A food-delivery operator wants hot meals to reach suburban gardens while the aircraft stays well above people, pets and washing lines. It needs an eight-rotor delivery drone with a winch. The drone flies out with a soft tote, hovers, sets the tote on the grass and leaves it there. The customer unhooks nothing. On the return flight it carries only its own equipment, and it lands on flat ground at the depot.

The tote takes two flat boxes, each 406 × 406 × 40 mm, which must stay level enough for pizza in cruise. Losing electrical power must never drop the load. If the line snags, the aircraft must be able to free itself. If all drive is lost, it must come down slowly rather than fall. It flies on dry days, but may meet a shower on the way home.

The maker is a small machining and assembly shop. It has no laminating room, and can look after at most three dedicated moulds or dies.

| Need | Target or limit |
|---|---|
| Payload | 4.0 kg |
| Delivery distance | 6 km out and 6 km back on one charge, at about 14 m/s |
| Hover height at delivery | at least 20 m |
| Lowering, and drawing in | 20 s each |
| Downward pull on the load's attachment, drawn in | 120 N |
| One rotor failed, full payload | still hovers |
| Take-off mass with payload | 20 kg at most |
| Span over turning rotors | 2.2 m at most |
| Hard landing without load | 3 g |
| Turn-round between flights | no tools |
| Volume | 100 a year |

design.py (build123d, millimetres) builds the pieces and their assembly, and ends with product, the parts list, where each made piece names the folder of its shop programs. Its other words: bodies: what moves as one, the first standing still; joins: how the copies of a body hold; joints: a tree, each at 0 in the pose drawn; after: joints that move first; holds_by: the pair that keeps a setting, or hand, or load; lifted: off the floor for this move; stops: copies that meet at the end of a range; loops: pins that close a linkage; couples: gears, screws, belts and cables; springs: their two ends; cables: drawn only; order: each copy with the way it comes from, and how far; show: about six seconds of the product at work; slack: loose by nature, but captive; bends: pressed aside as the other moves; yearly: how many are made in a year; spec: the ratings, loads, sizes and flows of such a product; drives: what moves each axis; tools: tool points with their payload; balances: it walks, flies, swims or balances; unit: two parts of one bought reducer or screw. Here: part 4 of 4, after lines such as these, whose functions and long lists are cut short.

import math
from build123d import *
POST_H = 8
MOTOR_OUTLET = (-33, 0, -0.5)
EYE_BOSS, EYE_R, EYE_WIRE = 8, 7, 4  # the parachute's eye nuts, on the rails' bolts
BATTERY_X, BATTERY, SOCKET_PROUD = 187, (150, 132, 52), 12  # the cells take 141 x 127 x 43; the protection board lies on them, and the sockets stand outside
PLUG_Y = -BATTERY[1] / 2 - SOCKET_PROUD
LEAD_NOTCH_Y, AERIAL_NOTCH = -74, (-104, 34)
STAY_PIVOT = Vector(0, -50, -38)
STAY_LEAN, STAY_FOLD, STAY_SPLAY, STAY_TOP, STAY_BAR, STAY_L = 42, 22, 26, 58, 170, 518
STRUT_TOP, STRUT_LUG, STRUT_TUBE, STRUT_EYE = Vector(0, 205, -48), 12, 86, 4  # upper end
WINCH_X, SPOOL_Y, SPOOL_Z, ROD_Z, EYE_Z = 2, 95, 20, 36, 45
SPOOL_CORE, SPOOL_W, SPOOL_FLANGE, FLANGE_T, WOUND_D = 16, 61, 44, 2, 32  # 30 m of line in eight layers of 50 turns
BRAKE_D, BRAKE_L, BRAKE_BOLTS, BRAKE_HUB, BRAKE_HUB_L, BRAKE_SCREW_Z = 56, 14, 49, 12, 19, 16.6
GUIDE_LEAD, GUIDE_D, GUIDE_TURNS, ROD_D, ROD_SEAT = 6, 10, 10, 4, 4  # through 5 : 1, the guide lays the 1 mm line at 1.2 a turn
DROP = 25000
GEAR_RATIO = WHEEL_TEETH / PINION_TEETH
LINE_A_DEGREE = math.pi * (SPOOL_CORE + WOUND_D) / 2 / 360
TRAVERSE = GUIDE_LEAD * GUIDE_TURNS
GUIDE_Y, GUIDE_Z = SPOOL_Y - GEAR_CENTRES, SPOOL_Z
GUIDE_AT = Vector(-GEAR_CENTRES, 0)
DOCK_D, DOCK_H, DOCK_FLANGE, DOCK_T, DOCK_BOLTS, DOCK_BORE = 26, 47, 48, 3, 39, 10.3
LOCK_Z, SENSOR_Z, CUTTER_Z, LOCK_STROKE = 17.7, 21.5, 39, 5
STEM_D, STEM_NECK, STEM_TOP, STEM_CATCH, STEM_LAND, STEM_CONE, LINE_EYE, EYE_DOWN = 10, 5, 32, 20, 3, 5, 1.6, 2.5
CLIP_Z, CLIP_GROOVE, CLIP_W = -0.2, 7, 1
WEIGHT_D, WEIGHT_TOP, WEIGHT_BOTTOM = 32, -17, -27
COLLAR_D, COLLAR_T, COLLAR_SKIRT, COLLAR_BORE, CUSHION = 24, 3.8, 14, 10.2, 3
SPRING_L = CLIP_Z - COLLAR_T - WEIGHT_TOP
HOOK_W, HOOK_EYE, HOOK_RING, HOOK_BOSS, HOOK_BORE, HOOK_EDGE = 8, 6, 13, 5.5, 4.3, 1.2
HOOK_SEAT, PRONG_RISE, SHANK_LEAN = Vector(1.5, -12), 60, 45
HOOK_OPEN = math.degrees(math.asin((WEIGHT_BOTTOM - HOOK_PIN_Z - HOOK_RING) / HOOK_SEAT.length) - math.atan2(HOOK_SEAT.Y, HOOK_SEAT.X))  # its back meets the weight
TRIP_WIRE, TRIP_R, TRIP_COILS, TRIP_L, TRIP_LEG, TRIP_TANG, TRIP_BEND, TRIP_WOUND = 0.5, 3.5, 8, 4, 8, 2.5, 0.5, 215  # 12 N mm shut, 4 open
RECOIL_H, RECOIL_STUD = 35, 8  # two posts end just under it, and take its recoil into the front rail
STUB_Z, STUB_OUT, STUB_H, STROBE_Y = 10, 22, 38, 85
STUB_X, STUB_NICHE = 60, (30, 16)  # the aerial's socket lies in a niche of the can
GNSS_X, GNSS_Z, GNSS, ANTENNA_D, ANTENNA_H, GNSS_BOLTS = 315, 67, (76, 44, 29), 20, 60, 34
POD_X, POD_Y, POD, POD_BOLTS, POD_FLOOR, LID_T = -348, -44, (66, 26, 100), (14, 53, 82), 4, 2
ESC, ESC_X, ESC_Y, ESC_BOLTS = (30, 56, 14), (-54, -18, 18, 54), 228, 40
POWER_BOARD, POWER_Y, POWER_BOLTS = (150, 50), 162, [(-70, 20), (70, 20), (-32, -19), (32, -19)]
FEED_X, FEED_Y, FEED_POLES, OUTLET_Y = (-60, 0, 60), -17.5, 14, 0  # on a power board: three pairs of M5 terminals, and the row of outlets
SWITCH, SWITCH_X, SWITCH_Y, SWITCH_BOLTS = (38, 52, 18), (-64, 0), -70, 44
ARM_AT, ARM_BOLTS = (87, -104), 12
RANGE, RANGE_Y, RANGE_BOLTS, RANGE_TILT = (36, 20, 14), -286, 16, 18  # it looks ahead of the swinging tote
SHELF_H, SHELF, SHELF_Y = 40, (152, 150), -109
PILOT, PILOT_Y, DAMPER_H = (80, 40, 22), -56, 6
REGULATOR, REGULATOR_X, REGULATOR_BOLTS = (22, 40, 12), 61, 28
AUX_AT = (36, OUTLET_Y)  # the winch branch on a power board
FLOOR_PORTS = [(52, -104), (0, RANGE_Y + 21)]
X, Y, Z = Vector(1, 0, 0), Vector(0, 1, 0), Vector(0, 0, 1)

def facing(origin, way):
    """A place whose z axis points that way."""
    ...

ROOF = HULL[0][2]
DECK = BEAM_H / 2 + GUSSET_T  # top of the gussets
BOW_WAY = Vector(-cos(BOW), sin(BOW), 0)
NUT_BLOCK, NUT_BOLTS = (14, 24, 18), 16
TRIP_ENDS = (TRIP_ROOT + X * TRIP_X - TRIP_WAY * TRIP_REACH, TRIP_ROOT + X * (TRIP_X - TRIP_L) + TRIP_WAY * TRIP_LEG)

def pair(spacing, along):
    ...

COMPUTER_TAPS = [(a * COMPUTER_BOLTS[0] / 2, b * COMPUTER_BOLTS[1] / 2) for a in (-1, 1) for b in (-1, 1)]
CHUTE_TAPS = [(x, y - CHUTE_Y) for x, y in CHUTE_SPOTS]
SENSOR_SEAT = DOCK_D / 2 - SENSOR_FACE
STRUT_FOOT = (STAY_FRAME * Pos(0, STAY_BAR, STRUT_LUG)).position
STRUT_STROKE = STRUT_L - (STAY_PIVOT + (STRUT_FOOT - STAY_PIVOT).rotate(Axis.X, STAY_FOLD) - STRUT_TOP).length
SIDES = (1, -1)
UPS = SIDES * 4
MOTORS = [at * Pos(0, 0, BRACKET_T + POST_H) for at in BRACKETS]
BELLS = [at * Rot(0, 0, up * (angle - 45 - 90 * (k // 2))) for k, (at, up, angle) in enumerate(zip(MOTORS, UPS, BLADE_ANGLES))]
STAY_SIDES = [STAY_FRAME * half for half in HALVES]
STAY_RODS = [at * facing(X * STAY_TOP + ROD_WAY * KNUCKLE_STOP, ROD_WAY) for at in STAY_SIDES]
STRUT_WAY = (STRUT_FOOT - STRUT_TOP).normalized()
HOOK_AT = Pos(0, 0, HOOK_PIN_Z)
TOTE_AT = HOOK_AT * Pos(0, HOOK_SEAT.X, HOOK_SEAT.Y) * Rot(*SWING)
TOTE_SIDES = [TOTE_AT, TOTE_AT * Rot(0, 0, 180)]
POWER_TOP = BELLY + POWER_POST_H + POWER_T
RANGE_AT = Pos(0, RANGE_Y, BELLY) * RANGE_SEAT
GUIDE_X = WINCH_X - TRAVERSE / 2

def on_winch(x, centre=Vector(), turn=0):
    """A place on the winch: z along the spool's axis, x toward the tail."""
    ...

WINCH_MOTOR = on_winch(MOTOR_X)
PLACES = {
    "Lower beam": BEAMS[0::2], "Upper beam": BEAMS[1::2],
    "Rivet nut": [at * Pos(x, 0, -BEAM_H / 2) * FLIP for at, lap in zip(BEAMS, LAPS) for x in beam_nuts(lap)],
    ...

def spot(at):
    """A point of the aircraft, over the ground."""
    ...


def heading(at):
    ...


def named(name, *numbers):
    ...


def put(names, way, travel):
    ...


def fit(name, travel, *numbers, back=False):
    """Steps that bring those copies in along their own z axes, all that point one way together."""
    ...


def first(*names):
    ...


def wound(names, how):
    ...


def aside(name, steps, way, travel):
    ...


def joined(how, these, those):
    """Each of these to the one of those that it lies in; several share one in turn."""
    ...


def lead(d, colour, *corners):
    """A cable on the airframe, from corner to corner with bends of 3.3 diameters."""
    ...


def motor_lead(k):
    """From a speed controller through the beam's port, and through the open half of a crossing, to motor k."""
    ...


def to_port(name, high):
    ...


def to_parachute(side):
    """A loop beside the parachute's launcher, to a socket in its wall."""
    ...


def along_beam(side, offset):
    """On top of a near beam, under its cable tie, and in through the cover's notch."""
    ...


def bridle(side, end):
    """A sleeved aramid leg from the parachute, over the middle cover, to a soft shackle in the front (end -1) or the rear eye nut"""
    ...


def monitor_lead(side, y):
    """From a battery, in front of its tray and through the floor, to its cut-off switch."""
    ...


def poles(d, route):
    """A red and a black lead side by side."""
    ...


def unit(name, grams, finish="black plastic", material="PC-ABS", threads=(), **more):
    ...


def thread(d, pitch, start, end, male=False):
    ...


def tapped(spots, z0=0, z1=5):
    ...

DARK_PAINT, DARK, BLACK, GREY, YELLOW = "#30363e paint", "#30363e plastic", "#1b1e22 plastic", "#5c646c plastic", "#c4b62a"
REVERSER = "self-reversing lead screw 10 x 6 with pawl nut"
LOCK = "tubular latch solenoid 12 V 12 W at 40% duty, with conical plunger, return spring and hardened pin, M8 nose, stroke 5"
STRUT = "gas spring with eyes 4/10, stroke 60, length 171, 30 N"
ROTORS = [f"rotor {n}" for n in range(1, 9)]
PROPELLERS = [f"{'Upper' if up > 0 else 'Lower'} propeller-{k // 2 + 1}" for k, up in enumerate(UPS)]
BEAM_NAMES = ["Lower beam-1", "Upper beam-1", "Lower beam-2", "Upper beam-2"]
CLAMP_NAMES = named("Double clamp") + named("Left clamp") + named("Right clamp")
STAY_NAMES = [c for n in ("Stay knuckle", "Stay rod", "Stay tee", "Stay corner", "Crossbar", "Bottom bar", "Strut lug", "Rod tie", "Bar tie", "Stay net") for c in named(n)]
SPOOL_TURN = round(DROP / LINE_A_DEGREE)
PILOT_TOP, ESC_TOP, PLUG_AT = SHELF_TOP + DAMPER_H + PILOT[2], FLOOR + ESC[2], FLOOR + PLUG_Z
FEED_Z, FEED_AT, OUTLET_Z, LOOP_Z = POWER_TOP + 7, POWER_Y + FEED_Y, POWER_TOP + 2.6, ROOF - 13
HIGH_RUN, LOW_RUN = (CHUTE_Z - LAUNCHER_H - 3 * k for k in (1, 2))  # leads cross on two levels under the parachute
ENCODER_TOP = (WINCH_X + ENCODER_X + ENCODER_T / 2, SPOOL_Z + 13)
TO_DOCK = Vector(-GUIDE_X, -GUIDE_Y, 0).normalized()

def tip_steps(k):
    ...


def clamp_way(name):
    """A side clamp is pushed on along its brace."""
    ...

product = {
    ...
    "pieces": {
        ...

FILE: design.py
        "Monitor plug": unit("battery monitor plug, 4 poles, keyed", 3, "#a8283a plastic", "PA6"),
        "Lead plug": unit("in-line connector pair, 4 poles, latching", 2, "#a8283a plastic", "PA6"),
        "Cut off switch": unit("solid-state battery switch 100 V 100 A with 80 A fuse, precharge, CAN battery monitor and fused always-on tap", 48, "#3d4148 paint", "aluminium", tapped(pair(SWITCH_BOLTS, Y))),
        "Arming socket": unit("arming socket XT60, base mounted", 7, material="PA6", threads=tapped(pair(ARM_BOLTS, Y), 0, 4.5)),
        "Arming plug": unit("arming loop plug XT60", 6, "#e0a818 plastic", "PA6"),
        "Regulator": unit("step-down regulator module 100 V to 12 V 5 A", 16, "#3d4148 paint", "aluminium", tapped(pair(REGULATOR_BOLTS, Y))),
        "Flight controller": unit("flight controller 12 V 3 W, three inertial sensors, two barometers, two supply inputs", 73, "#d9701c plastic"),
        "Damper": unit("silicone vibration damper 10 x 6, self-adhesive", 0.5, "blue rubber", "silicone"),
        "Mission computer": unit("embedded computer module 12 V 8 W in a finned case", 110, "#3d4148 paint", "aluminium", tapped(COMPUTER_TAPS)),
        "Modem": unit("LTE modem 5 V 2 W with internal aerial", 24),
        "Receiver": unit("RTK satellite receiver 5 V 1 W with compass, CAN", 52, "#6a747c plastic", threads=tapped(pair(GNSS_BOLTS, Y)) + [thread(6, 0.75, Z * GNSS[2], Z * (GNSS[2] - 7))]),
        "Antenna": unit("helical satellite aerial with SMA plug", 18, DARK, threads=[thread(6, 0.75, (0, 0, 0), (0, 0, -6), True)]),
        "Rangefinder": unit("laser rangefinder 5 V 0.6 W, 100 m", 14, threads=tapped(pair(RANGE_BOLTS, X))),
        "Strobe": unit("LED strobe with remote identification beacon 5 V 2 W, M12 x 1, with its own seal", 14, "white plastic", "PC", [thread(12, 1, (0, 0, 0), (0, 0, -7), True)]),
        "Parachute": unit("parachute recovery unit for 22 kg with spring launcher, trigger and own cell", 700, "white plastic",
                          threads=tapped(CHUTE_TAPS, 0, 7) + [thread(6, 0.75, (STUB_X, 0, STUB_Z), (STUB_X - 7, 0, STUB_Z))]),
        "Stub antenna": unit("angled stub aerial 900 MHz with SMA plug", 6, "#c9c98a plastic", threads=[thread(6, 0.75, (0, 0, 0), (0, 0, -6), True)]),
        "Gas spring tube": unit(STRUT, 24, "#c8ccd0 paint", "steel"),
        "Gas spring rod": unit(STRUT, 10, "chrome", "steel"),
        "Guide screw": unit(REVERSER, 45, "stainless steel", "stainless steel 303"),
        "Pawl nut": unit(REVERSER, 9, "white plastic", "acetal (POM)", tapped(pair(NUT_BOLTS, Y), NUT_BLOCK[2] / 2, NUT_BLOCK[2] / 2 - 8)),
        "Encoder": unit("on-axis magnetic encoder module 3.3 V, 14 bit, with SPI and quadrature outputs", 5),
        "Encoder magnet": unit("encoder disc magnet 6 x 3, NdFeB N35SH, diametrically magnetised, nickel-plated", 0.64, "nickel", "magnet NdFeB"),
        "Lock solenoid": unit(LOCK, 30, "zinc steel", "zinc steel", [thread(8, 1.25, (0, 0, 0), (0, 0, 7), True)]),
        "Lock pin": unit(LOCK, 6, "steel", "nickel-plated steel"),
        "Home sensor": unit("inductive proximity sensor M5 x 0.5, 12 V, NPN open collector, range 1.5, with jam nut", 4, "stainless steel", "stainless steel 303", [thread(5, 0.5, (0, 0, 0), Z * SENSOR_SEAT, True)]),
        "Line cutter": unit("pyrotechnic line cutter with blade and anvil, M8, 12 V 1 A, hole 5, with jam nut", 9, "stainless steel", "stainless steel 303", [thread(8, 1.25, (0, 0, 0), Z * SENSOR_SEAT, True)]),
        "Fairlead": unit("ceramic trumpet line guide 10.2 x 2.5", 7, "#e8d5d5 plastic", "alumina"),
        "Eyelet": unit("ceramic line eyelet 6 x 3", 0.6, "#e8d5d5 plastic", "alumina"),
        "Wound line": unit("braided polyethylene line 1 mm, 30 m, 1000 N", 20, "white fabric", "HDPE cord"),
        "Foot": unit("ribbed rubber foot for a 14 x 1 tube", 2.9, "#c4c8cc rubber", "rubber"),
        "Port grommet": unit("oval rubber grommet for a 44 x 18 hole, 1 mm panel", 2.4, "black rubber", "rubber", flexible=True),
        "Tip grommet": unit("rubber grommet for a 12 mm hole, 12 x 8, 1 mm panel", 0.88, "black rubber", "rubber", flexible=True),
        "Floor grommet": unit("rubber grommet for a 12 mm hole, 12 x 8, 1.5 mm panel", 0.91, "black rubber", "rubber", flexible=True),
        "Beam tie": unit("nylon cable tie 4.8 wide, 220 N, drawn round a 40 x 20 tube", 1.2, material="pa66"),
        "Rod tie": unit("nylon cable tie 2.5 wide, 80 N, drawn round an 8 tube", 0.2, material="pa66"),
        "Bar tie": unit("nylon cable tie 2.5 wide, 80 N, drawn round a 6 tube", 0.2, material="pa66"),
        "Stay net": unit("knotted net of clear nylon cord 1 mm, 400 N", 3, "clear", "nylon cord", flexible=True),
        "Tote zip": unit("coil zip No. 5, closed end, 280 long", 6, YELLOW + " fabric", "fabric"),
        "Coupler bush": unit("rubber bush 9 x 5 x 5, 70 Shore A", 0.27, "black rubber", "rubber NBR"),
        "Coupler pin": unit("steel round spacer M3 x 6, plain, outside 5", 0.55, "zinc steel", "zinc steel"),
        **{name: unit("blind rivet 4 x 6, dome, aluminium, grip 1 to 3", 0.58, "aluminium", "aluminium AlMg3.5", set=True) for name in ("Gusset rivet", "Splice rivet")},
        "Rail washer": unit("large washer M4, 4.3 x 12 x 1, ISO 7093", 0.77, "zinc steel", "zinc steel"),
        "Eye nut": unit("eye nut M4, eye 10, stainless, 3 kN breaking load", 8, "stainless steel", "stainless steel 316", [thread(4, 0.7, (0, 0, 0), Z * EYE_BOSS)]),
        "Rivet nut": unit("blind rivet nut M4, flat head, sheet 0.5-3, steel", 1.38, "zinc steel", "zinc steel", [thread(4, 0.7, (0, 0, -5.5), (0, 0, -10))]),
        "Node sleeve": unit("aluminium round spacer M4 x 40, plain, outside 7", 2.6, "plain aluminium", "aluminium"),
        "Motor post": unit("male-female hexagon standoff M3 x 8 + 6, 5.5 across flats, aluminium", 0.57, "plain aluminium", "aluminium",
                           [thread(3, 0.5, Z * POST_H, Z * (POST_H + 6), True), thread(3, 0.5, (0, 0, 0), Z * 6)]),
        "Recoil post": unit("male-female hexagon standoff M4 x 35 + 8, 7 across flats, aluminium", 4, "plain aluminium", "aluminium",
                            [thread(4, 0.7, (0, 0, 0), Z * -RECOIL_STUD, True)]),
        "Encoder post": unit("aluminium round spacer M3 x 20, plain, outside 6", 1.1, "plain aluminium", "aluminium"),
        "Shelf post": unit("aluminium round spacer M4 x 40, threaded, outside 8", 4.3, "plain aluminium", "aluminium", [thread(4, 0.7, (0, 0, 0), Z * SHELF_H)]),
        "Thumb screw": unit("knurled thumb screw M4 x 8, with collar, head 16 x 9.5, nylon locking patch", 8.4, "stainless steel", "stainless steel 303", [thread(4, 0.7, (0, 0, 0), (0, 0, -8), True)]),
        "Hook pin": unit("grooved pin 4 x 18, ISO 8745, stainless", 1.8, "stainless steel", "stainless steel 303"),
        "Strobe nut": unit("thin panel nut M12x1, hexagon 17, 4 thick, brass", 4.95, "nickel", "brass", [thread(12, 1, (0, 0, 0), (0, 0, 4))]),
        "Pivot screw": unit("shoulder screw 6 x 10, M5, ISO 7379, 12.9", 6, "blackened steel", "alloy steel 12.9", [thread(5, 0.8, (0, 0, -2.4), (0, 0, -9.5), True)]),
        # Every screw without a lock nut is set with medium thread locker; the two strut bolts are pivots, and their nuts only touch
        # Cover, parachute, receiver and rangefinder screws touch ASA or PC-ABS, and have a dry nylon patch in its place
        **{name: {"bought": size} for size, names in {
            "ISO7380 M3x6": ("Floor screw", "Rangefinder screw", "Board screw", "Shelf screw", "Cover screw"),
            "ISO7380 M3x8": ("Motor screw", "Keel screw", "Wedge screw", "Pod screw", "Dock screw", "Parachute screw"),
            "ISO7380 M3x10": ("Coupler screw", "Receiver screw", "Guide bolt"), "ISO7380 M3x16": ("Propeller screw", "Pinch bolt"), "ISO7380 M3x20": ("Brake screw",),
            "ISO7380 M3x25": ("Tip bolt", "Encoder screw"), "ISO7380 M3x30": ("Bracket bolt", "Leg bolt"),
            "ISO7380 M4x8": ("Post screw",), "ISO7380 M4x12": ("Hub screw",), "ISO7380 M4x20": ("Strut bolt",), "ISO7380 M4x25": ("Rail screw",),
            "ISO4762 M4x50": ("Gusset screw",), "ISO4762 M4x60": ("Mast screw",),
            "ISO4762 M3x12": ("Plate screw",), "ISO4762 M4x14": ("Rail end screw",), "ISO10642 M3x10": ("Winch motor screw",),
            "ISO10511 M3": ("Bracket nut", "Tip nut", "Leg nut", "Pinch nut"), "ISO10511 M4": ("Strut nut",), "ISO4026 M3x3": ("Journal screw",), "ISO4026 M3x6": ("Set screw", "Wheel screw"),
            "INSERT M3x5": ("Pod insert", "Dock insert"), "INSERT M4x6": ("Node insert", "Mount insert"), "INSERT M5x8": ("Pivot insert",),
            "CLINCH M3": ("Keel nut", "Cover nut"), "CLINCH M4": ("Tray nut",), "STANDOFF M3x8": ("Standoff",), "STANDOFF M3x12": ("Power standoff",),
            "BEARING 696": ("Outer ring", "Inner ring"),
            "DIN6799 7": ("Collar clip",)}.items() for name in names},
    },
    "bodies": {
        "frame": BEAM_NAMES,
        **{rotor: [f"Motor bell-{k + 1}", PROPELLERS[k], *named("Propeller screw", 2 * k + 1, 2 * k + 2)] for k, rotor in enumerate(ROTORS)},
        "spool": ["Spool-1", "Wound line-1", "Coupler-1", *named("Coupler bush"), *named("Coupler pin"), *named("Coupler screw"), *named("Set screw"), "Winch motor bell-1",
                  "Brake disc-1", "Spool pinion-1", *named("Journal screw"), "Encoder magnet-1", *named("Inner ring", 1, 3)],
        "guide screw": ["Guide screw-1", "Guide wheel-1", "Wheel screw-1", *named("Inner ring", 2, 4)],
        "line guide": ["Pawl nut-1", "Line guide-1", "Eyelet-1", *named("Guide bolt")],
        "lock": ["Lock pin-1"],
        "hook stem": ["Hook stem-1", "Collar clip-1", "Hook pin-1", "Buffer spring-1", "Hook spring-1"],
        "buffer": ["Buffer collar-1"],
        "hook": ["Hook-1"],
        "tote": [*named("Tote strap"), *named("Tote panel"), *named("Tote zip"), "Tote bottom-1", "Tote floor-1"],
        "stay": STAY_NAMES + ["Strut bolt-2", "Strut nut-2"],
        "strut": ["Gas spring tube-1"],
        "strut rod": ["Gas spring rod-1"],
    },
    "joins": [
        *[[BEAM_NAMES[b], f"{piece}-{n + 1}", "glue"] for piece in ("Node", "Gusset", "Splice") for b in range(4) for n in (b, (b + 3) % 4)],  # epoxy
        *joined("glue", named("Splice"), named("Node")), *joined("crimp", named("Gusset rivet"), named("Gusset")), *joined("crimp", named("Splice rivet"), named("Splice")),
        *joined("crimp", named("Rivet nut"), BEAM_NAMES), *joined("snap", named("Port grommet"), BEAM_NAMES), *joined("snap", named("Tip grommet"), BEAM_NAMES),
        *joined("press", named("Node insert"), named("Leg socket")), *joined("press", named("Foot"), named("Leg")),
        *[[clamp, f"Leg-{n}", "clamp"] for clamp, n in zip(CLAMP_NAMES, (4, 2, 3, 1, 1, 3))],
        *joined("glue", named("Low brace") + named("High brace"), named("Double clamp")),
        *joined("glue", named("Low brace") + named("High brace"), ["Right clamp-1", "Left clamp-1", "Left clamp-2", "Right clamp-2"]),
        *joined("press", named("Keel nut") + named("Cover nut") + named("Power standoff"), ["Hub plate-1"]), *joined("press", named("Standoff"), ["Shelf-1"]),
        *joined("snap", named("Floor grommet"), ["Hub plate-1"]), *joined("press", named("Tray nut"), named("Battery tray")), *joined("glue", named("Strap pad"), named("Battery strap")),
        *joined("press", named("Battery plug"), named("Battery")), *joined("press", named("Monitor plug"), named("Battery")), ["Arming plug-1", "Arming socket-1", "press"],
        *joined("glue", named("Damper"), ["Shelf-1"]), *joined("glue", named("Damper"), ["Flight controller-1"]),
        ["Top cover-1", "Parachute-1", "snap"],
        *joined("glue", named("Modem"), ["Modem pod-1"]), *joined("press", named("Pod insert"), ["Modem pod-1"]),
        *joined("tie", named("Beam tie"), BEAM_NAMES[::3]), *joined("tie", named("Rod tie"), named("Stay rod")), *joined("tie", named("Bar tie"), ["Bottom bar-1"]),
        *[["Stay net-1", tie, "tie"] for tie in named("Rod tie") + named("Bar tie")],
        *[join for name in ("Stay knuckle", "Stay tee", "Stay corner") for join in joined("glue", named(name), named("Stay rod"))],
        *joined("glue", named("Stay tee") + ["Strut lug-1"], ["Crossbar-1"]), *joined("glue", named("Stay corner"), ["Bottom bar-1"]),
        *joined("press", named("Pivot insert"), ["Lower housing-1"]), *joined("press", named("Mount insert") + named("Dock insert"), ["Winch base-1"]),
        *joined("press", named("Outer ring"), ["Drive plate-1", "Gear plate-1"]), *joined("press", named("Inner ring"), ["Spool-1", "Guide screw-1"] * 2),
        ["Wound line-1", "Spool-1", "linked"], ["Encoder magnet-1", "Spool pinion-1", "glue"],
        *joined("press", named("Coupler bush"), ["Coupler-1"]), *joined("press", named("Coupler pin"), named("Coupler bush")),
        ["Eyelet-1", "Line guide-1", "glue"], ["Fairlead-1", "Dock-1", "glue"], ["Hook pin-1", "Hook stem-1", "press"], ["Collar clip-1", "Hook stem-1", "snap"],
        *[[zipper, panel, "sew"] for zipper in named("Tote zip") for panel in named("Tote panel")], *joined("sew", named("Tote strap"), named("Tote panel")),
        *joined("sew", named("Tote panel"), ["Tote bottom-1"]), ["Tote floor-1", "Tote bottom-1", "rests"],
    ],
    "joints": [
        *[{"name": rotor, "type": "hinge", "on": "frame", "moves": rotor, "at": spot(at), "axis": heading(Vector(heading(at)) * up)} for rotor, at, up in zip(ROTORS, MOTORS, UPS)],
        {"name": "lock", "type": "slide", "on": "frame", "moves": "lock", "at": spot((6, 0, LOCK_Z)), "axis": [1, 0, 0], "range": [0, LOCK_STROKE]},
        {"name": "spool", "type": "hinge", "on": "frame", "moves": "spool", "at": spot(on_winch(0)), "axis": [1, 0, 0], "range": [0, SPOOL_TURN], "after": {"lock": LOCK_STROKE}, "lifted": True},
        {"name": "guide screw", "type": "hinge", "on": "frame", "moves": "guide screw", "at": spot(on_winch(0, GUIDE_AT)), "axis": [1, 0, 0]},
        # The screw turns the nut back at each end of its traverse, every 50 turns of the spool.
        {"name": "line guide", "type": "slide", "on": "frame", "moves": "line guide", "at": spot(PLACES["Pawl nut"][0]), "axis": [1, 0, 0], "range": [0, TRAVERSE]},
        {"name": "line", "type": "cord", "on": "frame", "moves": "hook stem", "at": spot((0, 0, DOCK_H)), "axis": [0, 0, -1], "range": [0, DROP + 1], "lifted": True},
        {"name": "buffer", "type": "slide", "on": "hook stem", "moves": "buffer", "at": spot((0, 0, CLIP_Z)), "axis": [0, 0, -1], "range": [0, CUSHION]},
        # The tote's weight holds the hook shut against its spring; docked, the well round its horn locks it.
        {"name": "hook", "type": "hinge", "on": "hook stem", "moves": "hook", "at": spot(HOOK_AT), "axis": [1, 0, 0], "range": [0, round(HOOK_OPEN, 1)],
         "after": {"lock": LOCK_STROKE, "spool": 720}, "lifted": True, "holds_by": "load"},
        {"name": "swing", "type": "ball", "on": "hook stem", "moves": "tote", "at": spot(TOTE_AT), "axis": [0, 0, 1], "slack": True},
        # The gas spring holds the stay down with 4.8 N m; the ground folds it.
        {"name": "stay", "type": "hinge", "on": "frame", "moves": "stay", "at": spot(STAY_PIVOT), "axis": [1, 0, 0], "range": [0, STAY_FOLD], "holds_by": "load"},
        {"name": "strut", "type": "hinge", "on": "frame", "moves": "strut", "at": spot(STRUT_TOP), "axis": [1, 0, 0]},
        {"name": "strut rod", "type": "slide", "on": "strut", "moves": "strut rod", "at": spot(STRUT_FOOT), "axis": heading(-STRUT_WAY), "range": [0, round(STRUT_STROKE + 0.05, 1)]},
    ],

    "stops": [
        {"joint": "buffer", "at": 0, "between": ["Buffer collar-1", "Collar clip-1"]},
        {"joint": "buffer", "at": CUSHION, "between": ["Buffer collar-1", "Hook stem-1"]},
        *[{"joint": "hook", "at": angle, "between": ["Hook-1", "Hook stem-1"]} for angle in (0, round(HOOK_OPEN, 1))],
        *[{"joint": "stay", "at": angle, "between": ["Gas spring rod-1", "Gas spring tube-1"]} for angle in (0, STAY_FOLD)],
        *[{"joint": "lock", "at": way, "between": ["Lock pin-1", "Lock solenoid-1"]} for way in (0, LOCK_STROKE)],
    ],
    "loops": [{"between": ["strut rod", "stay"], "at": spot(STRUT_FOOT), "axis": [1, 0, 0]}],
    "couples": [
        # The gears carry only the guide's side force, 25 N, which is 2 N at their teeth; the motor's torque goes into the spool.
        {"follows": "guide screw", "drive": "spool", "ratio": -1 / GEAR_RATIO, "between": ["Guide wheel-1", "Spool pinion-1"]},
        {"follows": "line guide", "drive": "guide screw", "ratio": -GUIDE_LEAD / 360, "between": ["Pawl nut-1", "Guide screw-1"], "unit": True},
        {"follows": "line", "drive": "spool", "ratio": LINE_A_DEGREE, "drum": "Spool-1"},
    ],
    "springs": [
        {"copy": "Buffer spring-1", "from": ["hook stem", spot((0, 0, WEIGHT_TOP))], "to": ["buffer", spot((0, 0, WEIGHT_TOP + SPRING_L))]},
        {"copy": "Hook spring-1", "from": ["hook stem", spot(HOOK_AT * Pos(TRIP_ENDS[0] + X * TRIP_TANG))], "to": ["hook", spot(HOOK_AT * Pos(TRIP_ENDS[1]))]},
    ],
    "bends": [[strap, "Hook-1"] for strap in named("Tote strap")],  # slack handles give way to the opening hook
    # 150 KV gives 0.064 N m an ampere. At 18 kg a rotor hovers with 22 N and 0.55 N m at 3900 rpm, and gives 40 N with 1.0 N m at 5200.
    # The winch motor gives 0.095 N m an ampere. On the full spool, 15.5 from its axis, 46 N take 0.71 N m, and 0.92 lifted over the fairlead (10 A, 21 W of heat);
    # 120 N take 1.9. At a standstill, and whenever its coil has no current, the brake holds the spool with 1.3 N m.
    "drives": [
        *[{"joint": rotor, "by": [f"Motor base-{k + 1}", f"Motor bell-{k + 1}"], "rated": 0.7, "peak": 1.2, "speed": 36000} for k, rotor in enumerate(ROTORS)],
        {"joint": "spool", "by": ["Winch motor base-1", "Winch motor bell-1"], "rated": 1, "peak": 2.4, "speed": 9600, "brake": True},
        {"joint": "lock", "by": ["Lock solenoid-1", "Lock pin-1"], "rated": 3, "peak": 6, "speed": 50},
    ],
    "tools": [{"on": "Hook-1", "at": spot(HOOK_AT * Pos(0, HOOK_SEAT.X, HOOK_SEAT.Y - HOOK_EYE)), "payload_kg": 4}],
    # Rails
    #   Drives, 43 V, 50 A in hover, 125 A at full thrust and 152 A at the motors' peak: two batteries (90 A each), each through its cut-off switch and
    #     80 A fuse to the front power board, and on by the link to the rear one, all in 8 AWG with ring lugs bolted to 85 A terminals. Each board feeds
    #     four speed controllers (40 A) through 20 A fuses; the front one feeds the winch's controller through 10 A. The controllers stop braking
    #     at 53 V, and a clamp on each board holds spikes under 83 V.
    #   Motors: three cores of 16 AWG each, with 3.5 mm bullet plugs at both ends, which pass the grommets one after the other.
    #   Brake, 24 V, 0.25 A: from the winch controller, and only while that is enabled and has no fault, a good encoder and a cool winding.
    #   Avionics, 12 V, 2 x 5 A: two regulators on the switches' always-on taps. Both feed the flight controller; the left one feeds
    #     the mission computer, the right one the winch board.
    #   Sensors, 5 V, 3 A: from the flight controller (receivers, strobe) and the mission computer (modems, rangefinder), in their data leads.
    #   Batteries: a monitor lead, whose inner plug passes the floor's grommet, takes each pack's temperature and state to its switch;
    #     this reports them, with current, voltage and fuse, to the flight controller by CAN.
    #   Winch board: switches the lock (1 A), arms and fires the line cutter (1 A), counts the encoder, reads the home sensor, and enables and commands
    #     the winch controller, which has its own leads from the encoder and the winding's thermistor. It slows the hook to 0.1 m/s before the dock.
    #     The lock pulls for 0.2 s, and is then held drawn with 0.4 A while the line runs. No two of the board's seven plugs have the same series and pin count.
    #   Stop: the arming plug and the parachute's trigger lie in one loop that holds both switches on; opening it cuts all nine motors, and the brake closes.
    "cables": [
        {"d": 1, "finish": "white fabric", "through": [
            ["frame", spot((GUIDE_X, SPOOL_Y, SPOOL_Z + WOUND_D / 2 + 0.5)), [0, -1, 0]], ["line guide", spot((GUIDE_X, GUIDE_Y, EYE_Z)), [0, -1, 0]],
            ["frame", spot(TO_DOCK * -5.5 + Z * (DOCK_H + 6.7)), heading(TO_DOCK)], ["frame", spot((0, 0, DOCK_H)), [0, 0, -1]],
            ["hook stem", spot((0, 0, STEM_TOP)), [0, 0, -1]]]},
        *[motor_lead(k) for k in range(8)],
        lead(5, "black", WINCH_MOTOR * Pos(MOTOR_OUTLET), WINCH_MOTOR * Pos(MOTOR_OUTLET) * Pos(-14, 0, 0), (-70, 18, SPOOL_Z), (-70, 18, ESC_TOP)),
        lead(2.5, "black", (53, SPOOL_Y, SPOOL_Z + BRAKE_D / 2), (53, SPOOL_Y, 58), (-24, 64, 58), (-64, 8, 50), (-64, 8, ESC_TOP)),  # the brake's coil
        *[c for side, x in zip(SIDES, (SWITCH_X[1] + 8, SWITCH_X[0] - 8)) for c in poles(5, lambda s: [  # batteries to switches
            *[(side * a, y + 2.7 * s, z) for a, y, z in ((BATTERY_X, PLUG_Y - 6, PLUG_AT), (BATTERY_X - 45, PLUG_Y - 6, PLUG_AT), (128, LEAD_NOTCH_Y, 13), (88, LEAD_NOTCH_Y, 10))],
            (x, SWITCH_Y + 2.7 * s, 8)])],
        *[c for x, to in zip(SWITCH_X, FEED_X) for c in poles(5, lambda s: [
            *[(x + 3.6 * s, SWITCH_Y - SWITCH[1] / 2 - y, -9) for y in (0, 12)], *[(to + FEED_POLES / 2 * s, y - FEED_AT, FEED_Z) for y in (16, 0)]])],
        *poles(5, lambda s: [*[(FEED_X[2] + FEED_POLES / 2 * s, y - FEED_AT, FEED_Z) for y in (0, 16)], (66 + 3.6 * s, -108, -9), (66 + 3.6 * s, -70, -9), (78 + 3.6 * s, -30, -12),  # the link
                             (78, 20, -12 + 3 * s), (78 - 3.6 * s, 70, -12), (78 - 3.6 * s, 105, -12), *[(FEED_X[2] - FEED_POLES / 2 * s, FEED_AT - y, FEED_Z) for y in (16, 0)]]),
        *[c for x in ESC_X for side in SIDES for c in poles(2.6, lambda s: [  # each controller's lead loops down to its outlet
            (x + 2.5 * s * side, side * y, z) for y, z in ((ESC_Y - 6, ESC_TOP), (ESC_Y - 6, 8), (ESC_Y - 22, 8), (ESC_Y - 30, OUTLET_Z), (POWER_Y + OUTLET_Y + 2, OUTLET_Z))])],
        lead(4, "red", (-AUX_AT[0], -POWER_Y - AUX_AT[1], POWER_TOP + 1), (-AUX_AT[0], -POWER_Y - AUX_AT[1], 11), (-50, -135, 11), (-50, -48, 11), (-57, -20, 11), (-57, -20, ESC_TOP)),
        *[lead(2.5, "black", *[(a, side * (ESC_Y + 25), ESC_TOP + z) for a, z in ((x + 9, 0), (x + 9, 12), (to - 9, 12), (to - 9, 0))])  # the CAN chain, from lid to lid
          for side in SIDES for x, to in zip(ESC_X, ESC_X[1:])],
        lead(2.5, "black", (-40, -48, 32), (-86, -48, 32), (-86, -96, 20), (-78, -114, 10), (-78, -222, -2), (-69, -222, -12)),
        lead(2.5, "black", (40, -48, 32), (86, -48, 32), (86, 60, 0), (86, 126, 0), (78, 146, 4), (78, 222, -2), (69, 222, -12)),
        monitor_lead(-1, -105.6), monitor_lead(1, -102.4),
        lead(2.5, "black", *[(SWITCH_X[0], y, z) for y, z in ((-50, -3), (-50, 10), (-27, 10), (-27, 37))], (-52, -41, 37), (-40, -41, 37)),  # the switches' reports
        lead(2.5, "black", *[(SWITCH_X[1] - 10, y, z) for y, z in ((-50, -3), (-50, 10), (-25, 10), (-25, 33), (-36, 33))]),
        lead(2.5, "red", (-76, -88, -3), (-83, -88, 27), (-72, -88, 27)),  # always-on taps
        lead(2.5, "red", (19, -89, -5), (83, -89, 0), (83, -89, 27), (72, -89, 27)),
        *[lead(2.5, "red", (s * REGULATOR_X, -81, 27), (s * REGULATOR_X, -60, 32), (s * 40, -60, 32)) for s in SIDES],
        lead(2.5, "red", (-REGULATOR_X, -121, 27), (-REGULATOR_X, -160, 27), (-48, -160, 27)),
        lead(2.5, "red", (54, -117, 32.5), (54, -117, 48), *to_port("supply", 48)),
        lead(2.5, "black", (44, 0, LOCK_Z), (56, 0, LOCK_Z), (56, 0, LOW_RUN), (56, -60, LOW_RUN), *to_port("lock", LOW_RUN)),
        lead(2.5, "black", (-27.5, 0, CUTTER_Z), (-38, 0, CUTTER_Z), (-32, -30, LOW_RUN), *to_port("cutter", LOW_RUN)),
        lead(2.5, "black", (-27.5, 0, SENSOR_Z), (-44, 0, SENSOR_Z), (-44, 0, HIGH_RUN), *to_port("sensor", HIGH_RUN)),
        lead(2.5, "black", *[(ENCODER_TOP[0], 97, z) for z in (ENCODER_TOP[1], 54)], (78, 0, HIGH_RUN), *to_port("encoder", HIGH_RUN)),
        lead(2.5, "black", *[(ENCODER_TOP[0], 103, z) for z in (ENCODER_TOP[1], 52)], (62, 103, 68), (40, 103, 68), (-30, 70, 68), (-58, 16, 56), (-58, 16, ESC_TOP)),  # the rotor's angle, to the winch controller
        lead(2.5, "black", (-72, -20, ESC_TOP), (-72, -20, HIGH_RUN), (-56, -110, HIGH_RUN), *to_port("drive", HIGH_RUN)),
        lead(2.5, "black", (24, -72, PILOT_TOP - 8), (24, -72, LOW_RUN), *to_port("pilot", LOW_RUN)),
        lead(2.5, "black", (-30, -68, PILOT_TOP - 8), (-30, -68, LOW_RUN), (-30, -110, LOW_RUN), (-30, -126, 36), (-30, -134, 36)),  # to the mission computer
        *[lead(3.5, "black", (s * 288, -14, GNSS_Z), (s * 288, -14, 42), *along_beam(s, offset), (s * 60, -100, 41), (s * 56, -70, 38), (s * 40, -70, 35)) for s, offset in ((1, 0), (-1, 2))],
        lead(2.5, "black", *[(POD_X + s * 6, POD_Y + 5, DECK + 35) for s in SIDES]),
        lead(3.5, "black", (POD_X + 17, POD_Y + 3, DECK + 22), (POD_X + 17, POD_Y + 3, DECK + 10), (-296, POD_Y + 3, DECK + 10), *along_beam(-1, -2), (-66, -120, 37), (-60, -142, 36), (-48, -142, 36)),  # modems
        # The three leads to the middle cover lie in loops under its roof, and let it be lifted 110 before they are unplugged.
        *poles(1.6, lambda s: [(s, STROBE_Y, ROOF - 7), *[(x + s, y, 62 + s) for x, y in ((0, STROBE_Y), (0, 2), (-14, 2), (-14, 38), (-26, 38), (-26, 8))],
                               (s - 22, -14, 35 + s), (s - 22, PILOT_Y + PILOT[1] / 2, 35 + s)]),  # the strobe
        lead(2.5, "black", (-40, -54, 37), (-50, -54, 37), (-74, -54, 47), *to_parachute(-1)),
        lead(2.5, "yellow", (78, -97, -17), (34, -97, -17), (19, -89, -17)),  # the stop loop
        lead(2.5, "yellow", (-19, -58, -14), (-45, -58, -14)),
        lead(2.5, "yellow", (14, -47, -8), (14, -29, -8), (14, -29, 44), (74, -44, 44), *to_parachute(1)),
        lead(3.5, "black", RANGE_AT * Pos(0, -RANGE[1] / 2, RANGE[2] / 2), (*FLOOR_PORTS[1], -44), (*FLOOR_PORTS[1], -1), (0, -198, 10), (0, -198, 32), (0, -182, 32)),
        *[bridle(side, end) for side in SIDES for end in SIDES],
    ],
    "order": [
        *first(*named("Lower beam")), *put(named("Upper beam"), Z, 45), *fit("Rivet nut", 14), *fit("Port grommet", 6), *fit("Tip grommet", 10),
        *put(named("Splice"), -Z, 10), *fit("Splice rivet", 12), *put(named("Node"), -Z, 50), *fit("Node sleeve", 45), *fit("Gusset", 10), *fit("Gusset rivet", 12),
        *[step for k in range(4) for step in aside(f"socket {k + 1}", first(f"Leg socket-{k + 1}") + fit("Node insert", 10, *range(4 * k + 1, 4 * k + 5)), -Z, 10)], *fit("Gusset screw", 54),
        *fit("Leg", 40, 2, 4), *fit("Double clamp", 200, back=True), *fit("Low brace", 20), *fit("High brace", 20),
        *[step for name in CLAMP_NAMES[2:] for step in put(name, clamp_way(name), 20)], *fit("Leg", 300, 1, 3),
        *fit("Leg bolt", 35), *fit("Leg nut", 8), *fit("Pinch bolt", 20), *fit("Pinch nut", 8), *fit("Foot", 20),
        *[step for k in range(8) for step in tip_steps(k)],
        *aside("floor", first("Hub plate-1") + fit("Floor grommet", 10) + fit("Keel nut", 5) + fit("Cover nut", 5) + fit("Power standoff", 16, back=True) + fit("Speed controller", 20) + fit("Winch controller", 20) + fit("Cut off switch", 20)
               + fit("Arming socket", 20) + fit("Floor screw", 10)
               + aside("range", first("Range wedge-1") + fit("Rangefinder", 10) + fit("Rangefinder screw", 14), -Z, 10) + fit("Wedge screw", 12)
               + fit("Power board", 20) + fit("Board screw", 10, *range(1, 9)), -Z, 60), *fit("Hub screw", 16),
        *[step for n, nuts in ((1, (1, 2)), (2, (3, 4))) for step in aside(f"tray {n}", first(f"Battery tray-{n}") + fit("Tray nut", 5, *nuts), -Z, 20)],
        *[step for n in (1, 2) for step in aside(f"rail {n}", first(f"Rail-{n}") + fit("Rail sleeve", 22, *range(4 * n - 3, 4 * n + 1)), -Z, 20)],
        *fit("Rail end screw", 40), *fit("Rail washer", 5), *fit("Rail screw", 34, 1, 2, 3, 4), *fit("Eye nut", 12),
        {"group": "spool", "steps": first("Spool-1") + wound(["Wound line-1"], "wound")},
        {"group": "guide", "steps": first("Guide screw-1", "Pawl nut-1") + fit("Line guide", 10) + fit("Guide bolt", 14) + fit("Eyelet", 10) + put("Guide rod-1", X, 100)},
        {"group": "gear plate", "steps": first("Gear plate-1") + put(named("Outer ring", 3, 4) + named("Inner ring", 3, 4), -X, 8)},
        {"group": "coupler", "steps": first("Coupler-1") + fit("Coupler bush", 8, back=True)},
        {"group": "winch motor", "steps": first("Winch motor base-1", "Winch motor stator-1", "Winch motor bell-1", *named("Winch motor bearing"))
            + fit("Coupler pin", 8) + fit("Coupler screw", 14) + put("@coupler", X, 10) + fit("Motor plate", 8, back=True) + fit("Winch motor screw", 14)},
        {"group": "hook", "steps": first("Hook stem-1") + fit("Buffer spring", 50) + fit("Buffer collar", 50) + put("Collar clip-1", -X, 14)
            + aside("jaw", first("Hook-1") + put("Hook spring-1", X, 8), -Y, 34) + fit("Hook pin", 22)},
        # Spool and guide screw are pressed home while an anvil can still back the bearings' inner rings; motor and base follow.
        *aside("winch", first("Drive plate-1") + put(named("Outer ring", 1, 2) + named("Inner ring", 1, 2), X, 8)
               + put("@spool", X, 20) + put("@guide", X, 12) + put("@gear plate", X, 40) + put("@winch motor", -X, 12)
               + aside("winch base", first("Winch base-1") + fit("Mount insert", 10) + fit("Dock insert", 10), -Z, 25) + fit("Plate screw", 20)
               + put(["Brake-1", "Brake disc-1"], X, 32) + fit("Brake screw", 24) + fit("Spool pinion", 16) + fit("Journal screw", 6) + fit("Encoder magnet", 6)
               + fit("Guide wheel", 16, back=True) + fit("Wheel screw", 10) + fit("Encoder post", 6) + fit("Encoder", 6) + fit("Encoder screw", 30) + fit("Set screw", 20)
               + fit("Dock", 10) + fit("Dock screw", 12) + fit("Fairlead", 8) + put("@hook", -Z, 60) + put(["Lock solenoid-1", "Lock pin-1"], X, 14) + fit("Home sensor", 12) + fit("Line cutter", 24), Z, 100),
        *fit("Rail screw", 34, 5, 7), *fit("Post screw", 12, 5, 6), *fit("Shelf post", 10), *fit("Rail screw", 34, 6, 8), *fit("Post screw", 12, 3, 4),
        *aside("avionics", first("Shelf-1") + fit("Standoff", 12, back=True) + fit("Mission computer", 10) + fit("Regulator", 10) + fit("Shelf screw", 10)
               + fit("Damper", 6) + fit("Flight controller", 6) + fit("Winch board", 6) + fit("Board screw", 10, 9, 10, 11, 12), Z, 30), *fit("Post screw", 12, 1, 2), *fit("Recoil post", 12),
        *aside("pod", first("Modem pod-1") + fit("Pod insert", 8) + fit("Modem", 30) + fit("Pod lid", 8) + fit("Pod screw", 12), Z, 10),
        *[step for n in (1, 2) for step in aside(f"mast {n}", first(f"Mast-{n}") + fit("Receiver", 8, n) + fit("Receiver screw", 14, 2 * n - 1, 2 * n) + fit("Antenna", 10, n), Z, 10)],
        *fit("Mast screw", 64), *wound(named("Beam tie"), "tied"),
        *fit("Nose cover", 110),
        *aside("hood", first("Middle cover-1") + fit("Roof gasket", 5) + fit("Parachute", 8) + fit("Parachute screw", 14) + fit("Stub antenna", 12) + fit("Strobe", 10) + fit("Strobe nut", 8) + fit("Top cover", 45), Z, 110),
        *fit("Cover screw", 100),
        *aside("keel", first("Lower housing-1") + fit("Pivot insert", 12), -Z, 60), *fit("Keel screw", 35),
        *aside("stay", first("Bottom bar-1") + [step for at, n in zip(STAY_SIDES, (1, 2)) for step in put(f"Stay corner-{n}", at * facing((0, 0, 0), -BOW_WAY), 30)]
               + fit("Stay rod", 35, 1, back=True) + put("Stay tee-1", Vector(heading(STAY_RODS[0])) * -1, 200) + put("Crossbar-1", -X, 20) + put("Strut lug-1", -X, 160)
               + put("Stay tee-2", -X, 20) + fit("Stay rod", 400, 2, back=True)
               + [step for at, n in zip(STAY_RODS, (1, 2)) for step in put(f"Stay knuckle-{n}", Vector(heading(at)) * -1, 32)]
               + wound(named("Rod tie") + named("Bar tie"), "tied") + wound(["Stay net-1"], "tied"), -Z, 30), *fit("Pivot screw", 24),
        {"put": ["Gas spring tube-1", "Gas spring rod-1"], "path": [list(X.cross(STRUT_WAY) * 30), [0, 0, -420]]}, *fit("Strut bolt", 24), *fit("Strut nut", 10),
        *[step for k in range(8) for step in put(PROPELLERS[k], BELLS[k], 10)], *fit("Propeller screw", 20),
        *fit("Battery", 60), *[step for n in (1, 2) for step in aside(f"strap {n}", first(f"Battery strap-{n}") + fit("Strap pad", 5, n, back=True), Z, 60)], *fit("Thumb screw", 12),
        *put(named("Battery plug") + named("Monitor plug"), -Y, 10), *wound(named("Lead plug"), "threaded"), *put("Arming plug-1", X, 10),
        *wound(["Tote strap-1"], "threaded"), *wound(["Tote strap-2"], "threaded"), *put("Tote panel-1", TOTE_AT.y_axis.direction * -1, 20),
        *put("Tote panel-2", TOTE_AT.y_axis.direction, 20), *[step for n, at in enumerate(TOTE_SIDES, 1) for step in put(f"Tote zip-{n}", at.x_axis.direction, 20)],
        *aside("tote base", first("Tote bottom-1") + fit("Tote floor", 10), TOTE_AT.z_axis.direction * -1, 20),
    ],
    "show": [{"move": {**{rotor: -up * 360 * turns for rotor, up in zip(ROTORS, UPS)}, **move}, "seconds": seconds, "steady": True} for turns, seconds, move in (
        (1, 0.5, {"lock": LOCK_STROKE}), (5, 2, {"spool": 2700}), (6, 0.5, {"hook": round(HOOK_OPEN, 1)}), (7, 0.5, {"hook": 0}), (11, 2, {"spool": 0}),
        (13, 1, {"lock": 0, "stay": STAY_FOLD}))],
    "spec": {"grams": 14200, "volts": 43.2, "watts": 2200, "loads": [{"on": "Hook-1", "newtons": 120, "way": [0, 0, -1]}]},
}
